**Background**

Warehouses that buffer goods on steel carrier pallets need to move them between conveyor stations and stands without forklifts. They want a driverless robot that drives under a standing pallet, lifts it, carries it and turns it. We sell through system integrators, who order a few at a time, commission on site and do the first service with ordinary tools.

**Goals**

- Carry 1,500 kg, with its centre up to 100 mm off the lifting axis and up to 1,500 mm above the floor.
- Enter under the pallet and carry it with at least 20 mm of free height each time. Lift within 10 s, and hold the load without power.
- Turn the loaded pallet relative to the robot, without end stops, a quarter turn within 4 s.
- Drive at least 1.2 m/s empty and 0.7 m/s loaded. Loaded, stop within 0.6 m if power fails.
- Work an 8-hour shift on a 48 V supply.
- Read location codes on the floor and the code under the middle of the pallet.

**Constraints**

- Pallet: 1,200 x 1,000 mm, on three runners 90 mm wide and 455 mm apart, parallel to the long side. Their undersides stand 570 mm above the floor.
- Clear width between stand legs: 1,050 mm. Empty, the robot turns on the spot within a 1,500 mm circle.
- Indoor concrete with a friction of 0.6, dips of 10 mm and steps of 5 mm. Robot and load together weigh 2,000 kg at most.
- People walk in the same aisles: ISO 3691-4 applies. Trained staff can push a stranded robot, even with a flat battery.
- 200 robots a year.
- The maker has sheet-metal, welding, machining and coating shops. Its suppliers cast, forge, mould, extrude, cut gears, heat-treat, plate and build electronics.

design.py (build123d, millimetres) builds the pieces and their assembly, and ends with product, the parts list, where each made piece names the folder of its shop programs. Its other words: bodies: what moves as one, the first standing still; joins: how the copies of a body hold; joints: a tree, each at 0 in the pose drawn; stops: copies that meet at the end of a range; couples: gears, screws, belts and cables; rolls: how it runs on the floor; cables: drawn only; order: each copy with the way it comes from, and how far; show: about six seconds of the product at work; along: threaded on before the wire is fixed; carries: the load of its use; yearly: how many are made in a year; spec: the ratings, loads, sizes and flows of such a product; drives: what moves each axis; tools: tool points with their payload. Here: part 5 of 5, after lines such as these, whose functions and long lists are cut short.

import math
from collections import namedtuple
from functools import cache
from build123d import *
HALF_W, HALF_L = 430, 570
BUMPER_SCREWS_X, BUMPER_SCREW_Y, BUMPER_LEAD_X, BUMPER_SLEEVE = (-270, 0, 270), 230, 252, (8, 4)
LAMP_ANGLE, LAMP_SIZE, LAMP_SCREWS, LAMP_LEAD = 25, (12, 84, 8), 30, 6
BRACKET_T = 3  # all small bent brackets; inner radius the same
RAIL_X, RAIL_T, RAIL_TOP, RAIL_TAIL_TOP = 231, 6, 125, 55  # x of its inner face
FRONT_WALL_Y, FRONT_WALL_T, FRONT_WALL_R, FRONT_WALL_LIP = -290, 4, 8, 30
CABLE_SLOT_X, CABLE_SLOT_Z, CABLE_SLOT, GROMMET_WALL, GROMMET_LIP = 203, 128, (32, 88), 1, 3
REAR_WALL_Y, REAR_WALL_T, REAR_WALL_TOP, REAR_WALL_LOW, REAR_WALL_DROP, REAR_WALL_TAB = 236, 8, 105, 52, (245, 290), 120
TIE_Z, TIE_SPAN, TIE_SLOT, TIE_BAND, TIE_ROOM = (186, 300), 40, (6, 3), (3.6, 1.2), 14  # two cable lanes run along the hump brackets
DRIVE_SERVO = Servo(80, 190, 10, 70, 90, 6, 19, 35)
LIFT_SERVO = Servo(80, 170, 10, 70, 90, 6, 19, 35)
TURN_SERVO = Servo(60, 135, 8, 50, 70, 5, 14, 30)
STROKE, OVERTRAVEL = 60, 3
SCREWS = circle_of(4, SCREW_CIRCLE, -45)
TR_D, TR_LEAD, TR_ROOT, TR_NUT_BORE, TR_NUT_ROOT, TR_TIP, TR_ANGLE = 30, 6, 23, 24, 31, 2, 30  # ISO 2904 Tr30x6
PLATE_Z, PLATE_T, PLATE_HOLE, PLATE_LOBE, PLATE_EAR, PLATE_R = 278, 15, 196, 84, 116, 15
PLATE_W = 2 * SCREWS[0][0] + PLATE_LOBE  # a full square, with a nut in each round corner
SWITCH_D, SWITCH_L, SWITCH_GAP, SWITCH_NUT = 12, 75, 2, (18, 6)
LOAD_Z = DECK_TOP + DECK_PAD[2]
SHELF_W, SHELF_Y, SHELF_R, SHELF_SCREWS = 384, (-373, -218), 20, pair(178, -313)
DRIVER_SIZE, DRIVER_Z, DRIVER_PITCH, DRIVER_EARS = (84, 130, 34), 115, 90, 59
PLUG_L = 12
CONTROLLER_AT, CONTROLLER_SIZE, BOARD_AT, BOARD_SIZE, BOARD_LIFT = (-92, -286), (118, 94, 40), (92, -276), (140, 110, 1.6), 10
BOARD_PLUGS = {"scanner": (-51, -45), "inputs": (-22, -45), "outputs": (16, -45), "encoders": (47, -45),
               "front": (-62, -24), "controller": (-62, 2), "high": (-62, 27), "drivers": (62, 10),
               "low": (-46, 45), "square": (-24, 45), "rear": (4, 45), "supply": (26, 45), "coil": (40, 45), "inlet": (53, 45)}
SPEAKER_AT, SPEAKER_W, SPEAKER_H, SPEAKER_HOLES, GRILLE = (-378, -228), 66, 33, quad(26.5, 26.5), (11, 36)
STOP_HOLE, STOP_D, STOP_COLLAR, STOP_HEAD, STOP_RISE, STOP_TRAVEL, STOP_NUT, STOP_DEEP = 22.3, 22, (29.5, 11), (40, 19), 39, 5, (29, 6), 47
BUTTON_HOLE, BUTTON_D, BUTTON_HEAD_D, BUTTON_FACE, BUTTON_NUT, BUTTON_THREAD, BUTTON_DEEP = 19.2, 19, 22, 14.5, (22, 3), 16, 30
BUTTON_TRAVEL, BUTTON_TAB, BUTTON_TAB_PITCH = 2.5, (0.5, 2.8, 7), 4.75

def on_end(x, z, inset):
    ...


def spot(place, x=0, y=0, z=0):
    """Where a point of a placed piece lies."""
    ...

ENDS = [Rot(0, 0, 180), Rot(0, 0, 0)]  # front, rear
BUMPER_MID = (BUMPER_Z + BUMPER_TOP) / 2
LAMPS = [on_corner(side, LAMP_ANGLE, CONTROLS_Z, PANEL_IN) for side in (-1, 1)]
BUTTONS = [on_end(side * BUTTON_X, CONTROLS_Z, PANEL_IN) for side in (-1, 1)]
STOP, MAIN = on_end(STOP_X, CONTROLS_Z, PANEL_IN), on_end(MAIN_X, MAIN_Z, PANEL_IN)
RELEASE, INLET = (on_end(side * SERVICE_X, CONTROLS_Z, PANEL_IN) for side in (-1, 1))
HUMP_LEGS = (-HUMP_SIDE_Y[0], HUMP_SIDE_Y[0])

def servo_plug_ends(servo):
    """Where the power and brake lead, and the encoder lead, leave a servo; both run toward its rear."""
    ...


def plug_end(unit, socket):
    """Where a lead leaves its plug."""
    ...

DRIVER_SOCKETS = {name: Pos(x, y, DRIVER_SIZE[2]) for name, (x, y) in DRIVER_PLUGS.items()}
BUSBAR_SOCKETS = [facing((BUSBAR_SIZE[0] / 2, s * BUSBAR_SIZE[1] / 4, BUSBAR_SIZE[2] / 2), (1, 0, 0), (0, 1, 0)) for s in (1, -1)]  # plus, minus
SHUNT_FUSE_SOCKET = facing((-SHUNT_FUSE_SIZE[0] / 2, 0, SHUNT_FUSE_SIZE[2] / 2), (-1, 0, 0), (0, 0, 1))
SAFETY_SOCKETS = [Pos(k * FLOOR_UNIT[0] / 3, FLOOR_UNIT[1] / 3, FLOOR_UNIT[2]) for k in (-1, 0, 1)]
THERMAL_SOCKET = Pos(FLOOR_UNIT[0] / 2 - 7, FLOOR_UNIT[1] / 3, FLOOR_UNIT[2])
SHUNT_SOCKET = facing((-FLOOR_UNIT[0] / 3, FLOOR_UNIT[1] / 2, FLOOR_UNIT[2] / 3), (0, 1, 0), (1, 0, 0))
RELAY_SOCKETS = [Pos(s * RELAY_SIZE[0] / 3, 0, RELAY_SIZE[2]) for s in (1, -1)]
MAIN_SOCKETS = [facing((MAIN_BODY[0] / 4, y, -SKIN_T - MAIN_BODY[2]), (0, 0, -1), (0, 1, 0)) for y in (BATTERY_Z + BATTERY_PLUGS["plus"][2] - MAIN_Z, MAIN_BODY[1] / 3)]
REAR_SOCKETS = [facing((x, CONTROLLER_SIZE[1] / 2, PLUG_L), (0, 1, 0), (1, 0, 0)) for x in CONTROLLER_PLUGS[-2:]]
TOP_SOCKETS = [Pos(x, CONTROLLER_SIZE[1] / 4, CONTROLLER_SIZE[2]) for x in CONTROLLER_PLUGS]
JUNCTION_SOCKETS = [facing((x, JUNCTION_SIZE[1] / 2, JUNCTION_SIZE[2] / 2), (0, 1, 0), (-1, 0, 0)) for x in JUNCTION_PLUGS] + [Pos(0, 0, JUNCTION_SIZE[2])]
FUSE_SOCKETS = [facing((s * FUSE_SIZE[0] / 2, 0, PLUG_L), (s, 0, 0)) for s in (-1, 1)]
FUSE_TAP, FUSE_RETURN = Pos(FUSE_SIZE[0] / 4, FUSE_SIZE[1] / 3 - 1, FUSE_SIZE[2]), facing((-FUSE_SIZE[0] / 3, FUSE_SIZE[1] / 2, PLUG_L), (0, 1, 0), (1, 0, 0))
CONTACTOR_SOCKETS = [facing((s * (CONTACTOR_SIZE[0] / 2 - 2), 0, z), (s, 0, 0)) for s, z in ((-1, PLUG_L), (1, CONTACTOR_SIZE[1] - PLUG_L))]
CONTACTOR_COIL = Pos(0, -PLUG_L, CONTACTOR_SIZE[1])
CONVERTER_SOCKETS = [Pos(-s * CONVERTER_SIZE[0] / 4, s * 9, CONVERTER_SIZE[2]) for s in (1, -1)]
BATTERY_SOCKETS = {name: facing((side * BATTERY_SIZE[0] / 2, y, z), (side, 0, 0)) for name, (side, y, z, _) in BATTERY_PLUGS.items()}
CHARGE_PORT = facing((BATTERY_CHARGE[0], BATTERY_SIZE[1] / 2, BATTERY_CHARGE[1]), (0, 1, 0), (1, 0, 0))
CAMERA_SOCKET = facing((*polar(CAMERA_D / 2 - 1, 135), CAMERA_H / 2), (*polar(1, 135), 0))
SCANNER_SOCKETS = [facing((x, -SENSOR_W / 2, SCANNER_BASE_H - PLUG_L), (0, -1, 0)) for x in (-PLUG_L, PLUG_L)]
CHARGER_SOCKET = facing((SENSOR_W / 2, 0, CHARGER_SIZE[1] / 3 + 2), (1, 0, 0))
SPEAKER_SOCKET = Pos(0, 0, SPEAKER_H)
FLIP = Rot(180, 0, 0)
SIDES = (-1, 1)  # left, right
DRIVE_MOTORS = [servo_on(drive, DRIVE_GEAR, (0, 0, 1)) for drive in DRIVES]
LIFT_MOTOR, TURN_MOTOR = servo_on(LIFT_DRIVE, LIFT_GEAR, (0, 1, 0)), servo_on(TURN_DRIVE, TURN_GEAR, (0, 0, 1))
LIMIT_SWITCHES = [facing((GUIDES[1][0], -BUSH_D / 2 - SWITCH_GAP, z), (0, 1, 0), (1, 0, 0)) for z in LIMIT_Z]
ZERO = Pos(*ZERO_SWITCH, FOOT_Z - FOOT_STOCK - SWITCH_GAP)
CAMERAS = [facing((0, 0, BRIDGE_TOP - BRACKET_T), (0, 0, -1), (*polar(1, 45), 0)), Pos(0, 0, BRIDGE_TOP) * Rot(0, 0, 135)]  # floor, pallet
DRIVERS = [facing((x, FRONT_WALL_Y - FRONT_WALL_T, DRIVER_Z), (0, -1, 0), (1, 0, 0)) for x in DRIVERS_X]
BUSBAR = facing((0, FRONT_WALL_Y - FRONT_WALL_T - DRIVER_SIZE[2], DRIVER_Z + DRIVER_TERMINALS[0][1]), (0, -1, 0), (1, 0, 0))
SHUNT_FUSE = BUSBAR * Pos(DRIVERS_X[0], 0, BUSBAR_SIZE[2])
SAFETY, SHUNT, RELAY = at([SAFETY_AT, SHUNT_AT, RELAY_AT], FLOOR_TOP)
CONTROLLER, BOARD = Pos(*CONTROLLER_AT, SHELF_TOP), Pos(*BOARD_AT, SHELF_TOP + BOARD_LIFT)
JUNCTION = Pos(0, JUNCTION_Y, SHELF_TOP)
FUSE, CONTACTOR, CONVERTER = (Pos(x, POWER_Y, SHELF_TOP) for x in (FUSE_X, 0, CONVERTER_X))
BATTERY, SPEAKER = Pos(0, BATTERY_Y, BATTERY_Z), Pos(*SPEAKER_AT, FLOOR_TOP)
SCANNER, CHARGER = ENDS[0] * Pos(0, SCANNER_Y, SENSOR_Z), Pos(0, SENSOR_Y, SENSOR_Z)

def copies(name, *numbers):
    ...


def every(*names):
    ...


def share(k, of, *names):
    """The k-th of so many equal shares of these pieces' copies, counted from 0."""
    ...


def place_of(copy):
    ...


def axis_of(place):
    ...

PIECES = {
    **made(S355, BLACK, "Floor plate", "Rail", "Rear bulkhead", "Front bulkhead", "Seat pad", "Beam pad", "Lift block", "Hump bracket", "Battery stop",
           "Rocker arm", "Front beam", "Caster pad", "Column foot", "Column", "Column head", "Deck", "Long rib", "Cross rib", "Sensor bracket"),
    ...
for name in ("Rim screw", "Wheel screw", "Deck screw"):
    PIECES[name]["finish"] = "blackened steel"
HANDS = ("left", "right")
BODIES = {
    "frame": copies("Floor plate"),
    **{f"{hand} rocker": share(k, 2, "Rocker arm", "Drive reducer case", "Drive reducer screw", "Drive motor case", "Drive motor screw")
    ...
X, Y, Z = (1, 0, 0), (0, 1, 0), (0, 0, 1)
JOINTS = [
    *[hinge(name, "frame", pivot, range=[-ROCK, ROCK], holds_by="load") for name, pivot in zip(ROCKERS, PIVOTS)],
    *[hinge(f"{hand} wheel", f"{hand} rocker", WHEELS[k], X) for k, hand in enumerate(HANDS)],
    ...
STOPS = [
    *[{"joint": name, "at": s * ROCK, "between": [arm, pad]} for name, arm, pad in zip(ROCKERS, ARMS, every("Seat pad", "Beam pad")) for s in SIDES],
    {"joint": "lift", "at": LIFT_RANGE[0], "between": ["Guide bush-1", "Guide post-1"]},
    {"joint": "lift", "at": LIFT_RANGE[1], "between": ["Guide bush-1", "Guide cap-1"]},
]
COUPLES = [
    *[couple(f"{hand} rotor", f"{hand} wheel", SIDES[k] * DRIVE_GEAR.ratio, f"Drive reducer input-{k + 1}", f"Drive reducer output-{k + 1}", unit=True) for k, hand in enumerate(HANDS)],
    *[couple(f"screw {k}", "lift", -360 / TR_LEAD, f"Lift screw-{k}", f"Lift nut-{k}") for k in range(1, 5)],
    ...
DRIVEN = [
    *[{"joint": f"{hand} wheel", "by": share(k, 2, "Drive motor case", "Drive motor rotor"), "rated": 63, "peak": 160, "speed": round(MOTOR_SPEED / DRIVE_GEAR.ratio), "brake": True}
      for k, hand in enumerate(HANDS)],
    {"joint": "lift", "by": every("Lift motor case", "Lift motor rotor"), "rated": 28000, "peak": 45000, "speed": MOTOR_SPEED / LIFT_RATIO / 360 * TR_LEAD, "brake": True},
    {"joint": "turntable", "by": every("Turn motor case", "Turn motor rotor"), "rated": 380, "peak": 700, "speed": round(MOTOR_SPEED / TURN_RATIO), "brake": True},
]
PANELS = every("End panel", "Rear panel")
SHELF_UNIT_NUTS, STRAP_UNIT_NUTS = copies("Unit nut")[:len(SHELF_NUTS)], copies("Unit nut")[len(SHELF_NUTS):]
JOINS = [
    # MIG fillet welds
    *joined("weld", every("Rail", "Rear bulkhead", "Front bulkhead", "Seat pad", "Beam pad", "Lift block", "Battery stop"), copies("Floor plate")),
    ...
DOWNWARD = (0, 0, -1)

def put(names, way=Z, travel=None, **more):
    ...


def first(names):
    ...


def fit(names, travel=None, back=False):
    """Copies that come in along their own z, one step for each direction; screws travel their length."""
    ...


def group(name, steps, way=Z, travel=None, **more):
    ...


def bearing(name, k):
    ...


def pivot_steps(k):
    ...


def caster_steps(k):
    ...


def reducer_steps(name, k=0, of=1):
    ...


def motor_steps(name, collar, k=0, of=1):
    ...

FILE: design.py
def rocker_steps(k):
    out = (SIDES[k], 0, 0)
    wheel = first(f"Wheel hub-{k + 1}") + [{"put": [f"Wheel tread-{k + 1}"], "in_place": "poured"}]
    steps = (first(f"Rocker arm-{k + 1}") + put(f"Caster pad-{k + 1}", DOWNWARD, 20) + pivot_steps(k) + reducer_steps("Drive", k, 2) + motor_steps("Drive", k + 1, k, 2) + caster_steps(k)
             + group(f"{HANDS[k]} wheel", wheel, out, 60) + fit(share(k, 2, "Wheel screw")) + put(f"Hub cap-{k + 1}", out, 20) + fit(share(k, 2, "Hub cap screw")))
    return group(f"{HANDS[k]} rocker", steps, path=[[0, 0, 80], [SIDES[k] * 90, 0, 0], [0, 0, 300]])


def switch_steps(k):
    return fit(copies("Inductive switch", k), SWITCH_L, back=True) + fit(copies("Switch nut", 2 * k - 1), SWITCH_L) + fit(copies("Switch nut", 2 * k), SWITCH_L)


def lift_steps():
    steps = first("Lift base-1") + put(copies("Base rib"), Z, 20)
    for k in range(1, 5):
        steps += group(f"screw housing {k}", first(f"Screw housing-{k}") + put(bearing("Screw", k), DOWNWARD, 15), Z, 30)
    steps += fit(copies("Housing screw"))
    for k in range(4):
        # A 51105 comes apart. Its shaft washer is pressed on first, by a sleeve, with the screw's collar on the anvil: no force goes through the balls.
        steps += put(share(k, 4, "Thrust housing washer", "Thrust balls"), Z, 30)
        steps += group(f"lift screw {k + 1}", first(f"Lift screw-{k + 1}") + put(f"Thrust shaft washer-{k + 1}", DOWNWARD, 80), Z, 80)
    steps += put(copies("Shaft seal"), Z, 160) + fit(copies("Gear key"), 10)
    steps += put("Idler hub-1", Z, 60) + fit(copies("Idler hub screw"))
    steps += group("idler", first("Idler gear-1") + put(bearing("Idler", 1), DOWNWARD, 20), DOWNWARD, 30) + put("Idler circlip-1", DOWNWARD, 15)
    drive = first(every("Lift reducer case", "Lift reducer input", "Lift reducer output")) + motor_steps("Lift", 3)
    steps += group("lift drive", drive, Z, 200) + fit(copies("Lift reducer screw"))
    steps += put(copies("Guide post"), Z, 20) + fit(copies("Guide post screw"))
    cameras = first("Camera bridge-1") + fit(copies("Code camera"), 20) + fit(copies("Camera screw"))
    steps += group("cameras", cameras, Z, 200) + fit(copies("Bridge screw"))
    steps += group("limit switches", first("Limit bracket-1") + switch_steps(1) + switch_steps(2), Z, 200) + fit(copies("Limit bracket screw"))
    for k, point in enumerate(SCREWS):
        steps += put(f"Lift nut-{k + 1}", Z, 9 * TR_LEAD, lead=TR_LEAD, at=[*point, PLATE_Z])
    steps += put(copies("Guide bush"), Z, 80) + fit(copies("Grease nipple"), 10) + put(copies("Guide cap"), Z, 40) + fit(copies("Guide cap screw"))
    plate = (first("Lift plate-1") + put(copies("Ring dowel"), Z, 20) + reducer_steps("Turn")
             + put("Turn pinion-1", Z, 45) + put("Pinion cap-1", Z, 10) + fit(copies("Pinion cap screw")) + switch_steps(3))
    steps += group("lift plate", plate, Z, 120) + fit(copies("Lift plate screw")) + motor_steps("Turn", 4)
    # Timing: the plate rests on its two guides' stops, and each screw, still free, is turned until its nut bears. Then its gear goes on at the nearest tooth,
    # which is 0.06 off in height at most; the nut is turned in its slots to take that out, and tightened.
    steps += put(copies("Screw gear"), DOWNWARD, 40) + put("Lift pinion-1", DOWNWARD, 30) + put(copies("Gear circlip"), DOWNWARD, 10)
    return steps + put(every("Slewing inner ring", "Slewing outer ring"), Z, 60) + fit(copies("Ring screw"))


def shell_steps(k):
    out, inward = (0, SIDES[k], 0), (0, -SIDES[k], 0)
    stop, nuts, buttons = axis_of(place_of(f"Stop button body-{k + 1}")), share(k, 2, "Post nut"), ((1, 2), (3, 4))[k]
    panel = (first(PANELS[k]) + fit(share(k, 2, "Panel post"), 20, back=True) + put(nuts[:2], DOWNWARD, 10)
             + put(share(k, 2, "Stop button body", "Stop button head"), stop, 20)
             + fit(share(k, 2, "Stop button nut"), 20, back=True) + fit(share(k, 2, "Stop button contacts"), 20, back=True)
             + fit(copies("Push button body", *buttons) + copies("Push button face", *buttons), 40) + fit(copies("Push button nut", *buttons), 40, back=True)
             + fit(share(k, 2, "Corner lamp"), 15) + fit(share(k, 2, "Lamp screw")))
    if k:
        panel += fit(copies("Main switch body"), 20, back=True) + fit(copies("Main switch nut"), 15) + fit(copies("Main switch handle"), 25)
        panel += fit(every("Key switch body", "Key switch barrel", "Service inlet"), 40) + fit(every("Key switch nut", "Service inlet nut"), 40, back=True)
    skirt = (first(f"Skirt-{k + 1}") + put(f"Sill-{k + 1}", inward, 40) + fit(share(k, 2, "Skirt post", "Skirt foot"), 20, back=True)
             + put(nuts[2:], DOWNWARD, 10) + put(f"Bumper-{k + 1}", out, 450) + fit(share(k, 2, "Bumper screw")))
    feet = share(k, 2, "Shell screw")
    return group(f"end panel {k + 1}", panel, out, 150) + fit(feet[:2]) + group(f"skirt {k + 1}", skirt, out, 480) + fit(feet[2:])


def shelf_steps():
    front = (first("Front shelf-1") + put(SHELF_UNIT_NUTS + share(0, 2, "Standoff nut"), DOWNWARD, 10)
             + put(["Controller-1", "Junction box-1"], Z, 20) + fit(copies("Controller screw") + share(0, 2, "Junction screw"))
             + put(copies("Board standoff"), Z, 10) + put("Safety board-1", Z, 20) + fit(copies("Board screw")))
    rear = (first("Battery strap-1") + put(STRAP_UNIT_NUTS + share(1, 2, "Standoff nut"), DOWNWARD, 10) + put(copies("Battery pad", 5, 6), DOWNWARD, 20)
            + put(every("Main fuse", "Contactor", "Converter") + ["Junction box-2"], Z, 20) + fit(copies("Power screw") + share(1, 2, "Junction screw")))
    return (group("front shelf", front, Z, 150) + fit(copies("Shelf screw")) + put(copies("Battery pad", 1, 2, 3, 4))
            + [{"put": ["Battery-1"], "path": [[0, 0, 20], [0, 11, 0], [0, 0, 330]]}] + group("battery strap", rear, Z, 330) + fit(copies("Strap screw")))


ORDER = [
    # Nothing is milled on the whole frame. The seat pads are welded to the rear bulkhead and milled in line with it; beam pad and lift blocks come finished.
    # A jig holds them all by their channels, tops and holes, to 0.2, while they are welded in away from these. Then the frame is coated.
    *first("Floor plate-1"), *put(copies("Rail"), Z, 20), *put(every("Beam pad", "Battery stop"), Z, 120),
    *group("pivot bridge", first("Rear bulkhead-1") + put(copies("Seat pad"), DOWNWARD, 20), Z, 120),
    *put("Front bulkhead-1", Z, 120), *put(copies("Lift block"), Z, 120), *put(copies("Hump bracket"), Z, 60),
    *put(copies("Bracket nut"), DOWNWARD, 10), *fit(copies("Slot grommet"), 10), *put(every("Base dowel", "Dust ring"), Z, 30), *put(copies("Lift shim"), Z, 30),
    # drivers and running gear
    *fit(copies("Servo driver"), 30), *fit(copies("Driver screw")), *fit(copies("Bus bar"), 20), *fit(copies("Terminal screw")),
    *fit(copies("Shunt fuse"), 20), *fit(copies("Shunt fuse screw")),
    *fit(copies("Rocker buffer"), 15), *rocker_steps(0), *rocker_steps(1),
    *group("front beam", first("Front beam-1") + put(copies("Caster pad", 3, 4), DOWNWARD, 20) + pivot_steps(2) + caster_steps(2) + caster_steps(3), Z, 220),
    *fit(copies("Seat screw")), *fit(copies("Beam guide"), 20), *fit(copies("Beam guide washer"), 10), *fit(copies("Beam guide screw")),
    *put(copies("Wheel guard"), Z, 220), *fit(copies("Guard screw")),
    # the lift is built on a bench, and hoisted in by two eye bolts in the slewing ring's threads
    *group("lift", lift_steps()), *fit(copies("Base screw")),
    # electrics
    *put(every("Sensor bracket", "Speaker"), Z, 220), *fit(every("Sensor bracket screw", "Speaker screw")), *put("Laser scanner-1", Z, 150),
    *put(every("Charging socket", "Charging pin", "Pilot pin"), Z, 150), *fit(copies("Tilt screw")), *shelf_steps(),
    *put(every("Safety controller", "Shunt regulator", "Charge relay"), Z, 220), *fit(copies("Floor unit screw")),
    {"put": copies("Cable tie"), "in_place": "tied"},
    # shell
    *shell_steps(0), *shell_steps(1), *fit(every("Rim standoff", "Hump standoff"), 12), *put(copies("Top cover"), Z, 150), *fit(every("Rim screw", "Hump screw")),
    # pedestal, deck and load; the collar's halves are glued on round the column, with shims in the gap
    *group("pedestal", first("Column foot-1") + put("Column-1", Z, 20) + put("Column head-1", Z, 20), Z, 40), *fit(copies("Column screw")),
    *[{"put": [half], "path": [[0, 0, 10], [0, side * HALF_L, 0]]} for half, side in zip(copies("Column collar"), SIDES)],
    *group("deck", first("Deck-1") + put(copies("Long rib"), DOWNWARD, 20) + put(copies("Cross rib"), DOWNWARD, 70) + put(every("Deck pad", "Deck pane"), Z, 10), Z, 70),
    *fit(copies("Deck screw")), *put("Carrier pallet-1", Z, 20), *put("Wooden pallet-1", Z, 20), *put("Cartons-1", Z, 20),
]

# ---------------------------------------------------------------- cables
MOTOR_LEAD, TURN_LEAD, POWER, TRUNK, CHAIN, ENCODER, SIGNAL, LEAD = 12, 10, 9, 8, 7, 6, 5, 4  # diameters
CABLE_BEND = 3.4  # diameters
LANE_X, LANE_END, SLOT_Y = RAIL_X + RAIL_T + BRACKET_T + 7, -110, FRONT_WALL_Y + 22  # the lanes along the hump brackets

LANES = dict(zip(("minus", "plus", "encoder", "motor"), (TIE_Z[0] + z for z in (-13.5, -4, 4, 12.5))))
PLUG_Y = FRONT_WALL_Y - FRONT_WALL_T - DRIVER_SIZE[2] - PLUG_L


def cable(d, colour, *corners):
    """A cable round these corners; a corner lies on the frame, or on the body that is named before it."""
    corners = [(c[0], Vector(c[1])) if isinstance(c[0], str) else ("frame", Vector(c)) for c in corners]
    ways = [(b - a).normalized() for (_, a), (_, b) in zip(corners, corners[1:])]
    through = [(*corners[0], ways[0])]
    for (body, corner), way_in, way_out in zip(corners[1:], ways, ways[1:]):
        reach = CABLE_BEND * d * math.tan(math.radians(way_in.get_angle(way_out)) / 2)
        start, end = corner - way_in * reach, corner + way_out * reach
        crown = start + (way_in + (way_in + way_out).normalized()) * CABLE_BEND * d * math.tan(math.radians(way_in.get_angle(way_out)) / 4)
        through += [(body, start, way_in), (body, crown, (way_in + way_out).normalized()), (body, end, way_out)]
    through.append((*corners[-1], ways[-1]))
    kept = [through[0]] + [b for a, b in zip(through, through[1:-1]) if min((b[1] - a[1]).length, (b[1] - through[-1][1]).length) > 1] + [through[-1]]
    return {"d": d, "finish": f"{colour} rubber", "through": [[body, [round(v, 2) for v in point], [round(v, 4) for v in way]] for body, point, way in kept]}


def moved(point, x=None, y=None, z=None):
    return tuple(old if new is None else new for old, new in zip(point, (x, y, z)))


def into_driver(k, name, x, ahead):
    """The last corners of a cable that comes along the drivers' front from that x."""
    end = plug_end(DRIVERS[k], DRIVER_SOCKETS[name])
    return moved(end, x, PLUG_Y - ahead), moved(end, y=PLUG_Y - ahead), end


def rising(start, z):
    return start, moved(start, z=z)


def falling(end, z):
    return moved(end, z=z), end


def on_board(name):
    return spot(BOARD, *BOARD_PLUGS[name], BOARD_SIZE[2])


def on_controller(k):
    return plug_end(CONTROLLER, TOP_SOCKETS[k])


def motor_cables():
    """Each servo has one lead for phases and brake, and one for its encoder."""
    cables = []
    for n, (d, small, colour, name, ahead, slot_x) in enumerate(((MOTOR_LEAD, TURN_LEAD, "orange", "motor", 44, CABLE_SLOT_X + 8), (ENCODER, ENCODER, "green", "encoder", 22, CABLE_SLOT_X - 7))):
        for k, hand in enumerate(HANDS):  # the wheels' leads keep inside the caster pads, and cross the others in front of the drivers
            start, side = spot(DRIVE_MOTORS[k], *servo_plug_ends(DRIVE_SERVO)[n]), SIDES[k]
            _, bend, end = into_driver(k + 1, name, 0, (ahead, 34)[n])
            held = ([start, moved(start, y=-240), moved(start, y=-295, z=180)], [start, moved(start, y=-300)])[n]
            over = ([moved(bend, side * 215, z=178), moved(bend, bend[0] + side * 67, z=178)], [moved(bend, side * 215)])[n]
            cables.append(cable(d, colour, *[(f"{hand} rocker", point) for point in held], *over, bend, end))
        start = spot(LIFT_MOTOR, *servo_plug_ends(LIFT_SERVO)[n])
        last = into_driver(0, name, -slot_x, ahead)
        cables.append(cable(d, colour, start, moved(start, x=-slot_x), moved(last[0], y=SLOT_Y), *last))
        # the turntable's leads hang in a free span between carriage and frame
        start, span_x, lane_z = spot(TURN_MOTOR, *servo_plug_ends(TURN_SERVO)[n]), LANE_X + 48 + 12 * n, LANES[name]
        last = into_driver(3, name, slot_x, ahead)
        cables.append(cable(small, colour, ("carriage", start), ("carriage", moved(start, x=span_x)), (span_x, 50, lane_z), (LANE_X, -30, lane_z), (LANE_X, LANE_END - 30, lane_z),
                            moved(last[0], y=SLOT_Y), *last))
    return cables


def supply_cables():
    plus, minus, back = (plug_end(BATTERY, BATTERY_SOCKETS[name]) for name in ("plus", "minus", "return"))
    live, off = (MAIN * socket for socket in MAIN_SOCKETS)
    fused, link = (plug_end(FUSE, socket) for socket in FUSE_SOCKETS)
    closed, switched = (plug_end(CONTACTOR, socket) for socket in CONTACTOR_SOCKETS)
    bar_plus, bar_minus = (plug_end(BUSBAR, socket) for socket in BUSBAR_SOCKETS)
    bend, drop_y, slot_x = spot(off, z=PLUG_L + 20), REAR_WALL_Y + 24, CABLE_SLOT_X + 6
    to_bar = lambda name, end: ((LANE_X, LANE_END, LANES[name]), (slot_x, LANE_END - 80, end[2] + 46), moved(end, slot_x, SLOT_Y), moved(end, slot_x), end)
    cables = [cable(POWER, "red", plus, moved(spot(live, z=PLUG_L + 55), y=plus[1]), spot(live, z=PLUG_L)),
              cable(POWER, "red", spot(off, z=PLUG_L), bend, moved(fused, bend[0]), fused),
              cable(POWER, "red", link, closed),
              cable(POWER, "red", switched, moved(switched, 60), moved(switched, 110, drop_y), moved(switched, LANE_X, drop_y), (LANE_X, drop_y, LANES["minus"]),
                    (LANE_X, 170, LANES["minus"]), (LANE_X, 130, LANES["plus"]), *to_bar("plus", bar_plus)),
              cable(POWER, "black", minus, moved(minus, LANE_X + 28), (LANE_X + 28, drop_y, 160), (LANE_X + 14, 170, 160), (LANE_X, 110, LANES["minus"]), *to_bar("minus", bar_minus)),
              cable(ENCODER, "red", *rising(plug_end(FUSE, FUSE_TAP), 285), *falling(plug_end(CONVERTER, CONVERTER_SOCKETS[0]), 285))]
    tap, branch, shunt = plug_end(FUSE, FUSE_RETURN), plug_end(SHUNT_FUSE, SHUNT_FUSE_SOCKET), plug_end(SHUNT, SHUNT_SOCKET)
    cables.append(cable(LEAD, "black", back, *rising(moved(back, -LANE_X - 11), tap[2]), moved(tap, y=back[1]), tap))
    cables.append(cable(TRUNK, "red", branch, moved(branch, -214), moved(shunt, -214, -375), moved(shunt, y=shunt[1] + 28), shunt))
    dock, port = plug_end(CHARGER, CHARGER_SOCKET), plug_end(BATTERY, CHARGE_PORT)
    to_pack, from_dock = (plug_end(RELAY, socket) for socket in RELAY_SOCKETS)
    cables += [cable(POWER, "red", dock, *falling(from_dock, dock[2])), cable(POWER, "red", *rising(to_pack, port[2]), port)]
    for k in range(3):  # the bus, the 24 V and the stop lines go from driver to driver
        start = plug_end(DRIVERS[k], DRIVER_SOCKETS["bus right"])
        cables.append(cable(CHAIN, "violet", start, *into_driver(k + 1, "bus left", start[0], 25)))
    return cables


def board_cables():
    cables = []
    for d, start, name, z in ((SIGNAL, plug_end(CONTACTOR, CONTACTOR_COIL), "coil", TIE_Z[1] - 1), (ENCODER, plug_end(CONVERTER, CONVERTER_SOCKETS[1]), "supply", TIE_Z[1] + 6),
                              (TRUNK, plug_end(JUNCTION, JUNCTION_SOCKETS[-1]), "rear", TIE_Z[1] + 14)):
        end = on_board(name)
        cables.append(cable(d, "grey", *rising(start, z), (LANE_X, REAR_WALL_Y, z), (LANE_X, end[1], z), *falling(end, z)))
    # the inlet's lead passes between the battery and the rear panel's leads
    start, back, end, z = spot(INLET, z=-BUTTON_DEEP - BUTTON_TAB[2]), spot(INLET, z=-BUTTON_DEEP - BUTTON_TAB[2] - 18), on_board("inlet"), TIE_Z[1] - 8
    cables.append(cable(SIGNAL, "grey", start, *rising(back, 205), (222, 400, 205), (222, 370, 215), *rising((222, 290, 215), z), (LANE_X, REAR_WALL_Y, z), (LANE_X, end[1], z), *falling(end, z)))
    cables.append(cable(TRUNK, "grey", *rising(plug_end(ENDS[0] * JUNCTION, JUNCTION_SOCKETS[-1]), 270), *falling(on_board("front"), 270)))
    cables.append(cable(ENCODER, "grey", *rising(on_controller(4), 285), *falling(on_board("controller"), 285)))
    for socket, name, x in zip(SAFETY_SOCKETS, ("inputs", "outputs", "encoders"), (78, 93, 108)):
        cables.append(cable(TRUNK, "yellow", *rising(plug_end(SAFETY, socket), 192), *rising((x, SHELF_Y[0] - 5, 192), 262), *falling(on_board(name), 262)))
    # the bus enters the row of drivers on the left, the board's lines on the right
    for d, k, name, side, start, top, (x, y) in ((SIGNAL, 0, "bus left", -1, on_controller(0), 285, (222, -235)), (CHAIN, 3, "bus right", 1, on_board("drivers"), 255, (195, -222))):
        last = into_driver(k, name, side * CABLE_SLOT_X, 25)
        cables.append(cable(d, "violet", *rising(start, top), (side * x, y, top), (side * x, y, 90), moved(last[0], y=SLOT_Y - 10, z=90), moved(last[0], y=FRONT_WALL_Y - 14, z=90), *last))
    return cables


def sensor_cables():
    cables = []
    for socket, end, x, top in zip(SCANNER_SOCKETS, (on_board("scanner"), on_controller(2)), (50, CONTROLLER_AT[0]), (255, 290)):
        start = plug_end(SCANNER, socket)
        cables.append(cable(ENCODER, "yellow", start, *rising(moved(start, y=start[1] + 30), 190), *rising((x, SHELF_Y[0] - 5, 190), top), *falling(end, top)))
    cables.append(cable(LEAD, "black", *rising(plug_end(SPEAKER, SPEAKER_SOCKET), 205), *rising((-270, SPEAKER_AT[1], 205), 300), *falling(on_controller(1), 300)))
    data = plug_end(BATTERY, BATTERY_SOCKETS["data"])
    cables.append(cable(SIGNAL, "violet", data, moved(data, x=-LANE_X - 15), (-LANE_X, 2 * HUMP_LEGS[1], TIE_Z[0]), *rising((-LANE_X, -170, TIE_Z[0]), 312), *falling(on_controller(3), 312)))
    floor, pallet = (plug_end(CONTROLLER, socket) for socket in REAR_SOCKETS)
    under_plate = lambda end: (moved(end, y=-PLATE_W / 2, z=200), moved(end, y=end[1] + 22), end)
    for camera, end in zip(CAMERAS, (floor, pallet)):
        start = plug_end(camera, CAMERA_SOCKET)
        cables.append(cable(SIGNAL, "blue", start, moved(start, y=start[1] - 25), moved(end, y=-125, z=190), *under_plate(end)))
    low, high, home = (spot(switch, z=-SWITCH_L) for switch in LIMIT_SWITCHES + [ZERO])
    # the three switches' leads run side by side over the lift motor, and rise behind the shelf to the board
    to_board = lambda name, y: (*rising(moved(on_board(name), y=y, z=high[2]), 250), *falling(on_board(name), 250))
    cables.append(cable(LEAD, "yellow", ("carriage", home), ("carriage", moved(home, z=235)), (-92, 0, 190), (-92, -191, high[2]), *to_board("square", -191)))
    cables.append(cable(LEAD, "yellow", low, moved(low, y=-122), (-198, -130, 183), (-198, -197, 183), (-150, -197, high[2]), *to_board("low", -197)))
    cables.append(cable(LEAD, "yellow", high, moved(high, y=-203), *to_board("high", -203)))
    return cables


def panel_cables(end):
    """From the junction box at one end to two lamps, the push buttons, the switching edge and the stop button, and to the brake key or the shunt's thermal switch."""
    # each lead is drawn whole, to the middle of its unit's terminals
    tabs = BUTTON_DEEP + BUTTON_TAB[2]
    third = (RELEASE, tabs, 15, 2) if end is ENDS[1] else (end.inverse() * SHUNT * THERMAL_SOCKET * FLIP, PLUG_L, 0, 4)
    leads = ((LAMPS[0], LAMP_LEAD, 18, 0), (BUTTONS[0], tabs, 15, 1), third, (BUTTONS[1], tabs, 15, 3),
             (on_end(BUMPER_LEAD_X, BUMPER_MID, 0), BUMPER_SLEEVE[1], 26, 2), (STOP, STOP_DEEP, 18, 1), (LAMPS[1], LAMP_LEAD, 18, 0))
    cables = []
    for socket, (place, deep, straight, lane) in zip(JUNCTION_SOCKETS, leads):
        start, last = plug_end(JUNCTION, socket), spot(place, z=-deep - straight)
        turn = moved(start, y=start[1] + 18 + 8 * lane)
        corners = [start, turn, moved(turn, x=last[0]), *falling(last, start[2])] + [spot(place, z=-deep)] * (straight > 0)
        cables.append(cable(LEAD, "black", *[spot(end, *corner) for corner in corners]))
    return cables


# Supply rails
#   48 V, 100 A, 200 A for 10 s: battery > main switch > 100 A fuse > contactor with precharge > bus bar > four drivers; single cores of 16 mm2.
#       Wheels, turntable and converter take 67 A rated and 162 A at peak; it doesn't lift while it travels.
#   48 V, 104 A in pulses: bus bar > 30 A shunt fuse > shunt regulator; two cores of 2.5 mm2. It takes the braking energy, 580 J loaded, when the battery
#       is full or cut off. That is 1200 A2s; the fuse melts at about 4000, the lead bears 80000. On a smaller fault its thermal switch drops the contactor.
#   54.75 V, 30 A: charging socket > charge relay with 40 A fuse > the battery's fused charge port; two cores of 4 mm2.
#       The station's pilot voltage works the relay, so the pins are dead unless it is docked.
#   24 V, 8 A: the fuse holder's 10 A tap > converter > safety board > controller, safety controller, scanner, drivers' logic, both junction boxes.
#   24 V, 5 A, from outside: service inlet > the board's 5 A fuse and diode > the same rail, for a robot whose battery is flat or cut off; two cores of 1 mm2.
#   24 V, switched: the board's two relays in series > the only supply of all four brakes; from there > diode > the shunt's thermal switch > the contactor's coil.
# Motors (orange: three phases of 2.5 mm2, 1.5 for the turntable, earth and brake; green: encoder). Each driver gives 30 A, 80 A at peak.
#   driver 1: lift, 750 W, 20 A, 50 A at peak      driver 2 and 3: left and right wheel, 1000 W, 26 A, 65 A at peak      driver 4: turntable, 400 W, 11 A, 28 A at peak
# Controller: CAN to the drivers and the battery, Ethernet to both cameras and the scanner, an output for the speaker. Through the safety board it reads the start
#   buttons, the three inductive switches and the safety controller's state, works the four lamps, and reports when the pallet camera sees no pallet.
# On and off: each end has a start and a reset button. The start button's wire runs through board and controller to the battery's on/off input;
#   held for three seconds, it wakes the BMS or shuts it off. For service, the main switch is locked off.
# Safety controller: through the board it reads both stop buttons (two pulsed channels), both edges (8k2), the scanner's outputs, the encoders of all four axes,
#   the lift's two limit switches and the turntable's zero (two channels each), the brake key, the thermal switch and reset.
#   The robot counts as loaded unless the lift stands on its lower switch and no pallet is reported. Speeds and the loaded ramp are watched, as is the lift's
#   standstill in travel. Six scanner fields: empty slow and fast; loaded slow and fast, as wide as the pallet; one as wide as its diagonal, for a deck
#   that turns or isn't square; and the narrow one for creeping under a stand, which needs the lower switch.
#   Scanner: all four motors brake under control, their standstill is watched, and the robot works on when the field is clear.
#   Stop button, edge, thermal switch, or an axis beyond its limit: the motors brake; at standstill, or when they stray from their ramp, safe torque off follows
#       and both relays drop contactor and brakes. It starts again when reset is pressed and let go, and only if the relays' and the contactor's mirror contacts have closed.
# Brake release: the key's two pulsed contacts go only to the safety controller. If both close at standstill, it keeps the torque off, closes the relays and sets
#   the wheel drivers' release input, so that the robot can be pushed. Letting go, a stop button, an edge, 0.3 m/s or 60 s drop the relays, and the brakes fall in.
#   The release input is a signal: whatever stands on it, no brake gets current past an open relay.
CABLES = motor_cables() + supply_cables() + board_cables() + sensor_cables() + panel_cables(ENDS[0]) + panel_cables(ENDS[1])

PAYLOAD = 1500
product = {
    "name": "Pallet-lifting under-ride warehouse robot",
    "yearly": 200,
    "pieces": PIECES,
    "bodies": BODIES,
    "joins": JOINS,
    "joints": JOINTS,
    "stops": STOPS,
    "couples": COUPLES,
    "drives": DRIVEN,
    "tools": [{"on": "Deck-1", "at": [0, 0, LOAD_Z], "payload_kg": PAYLOAD}],
    "rolls": {"along": [0, -1, 0], "wheels": [[f"{hand} wheel", f"Wheel tread-{k + 1}"] for k, hand in enumerate(HANDS)] + [[f"caster wheels {k}", f"Caster wheels-{k}"] for k in range(1, 5)]},
    "cables": CABLES,
    "order": ORDER,
    "carries": [{"on": copies("Deck pad"), "newtons": round(PAYLOAD * 9.81)}],
    "show": [{"move": {"lift": -STROKE}, "seconds": 1}, {"move": {"lift": 0}, "seconds": 1.2}, {"move": {"roll": 700}, "seconds": 1.6},
             {"move": {"turntable": 180}, "seconds": 1.8}, {"move": {"lift": -STROKE}, "seconds": 1}],
    "spec": {"grams": 280000, "volts": 48, "run_hours": 8},
}
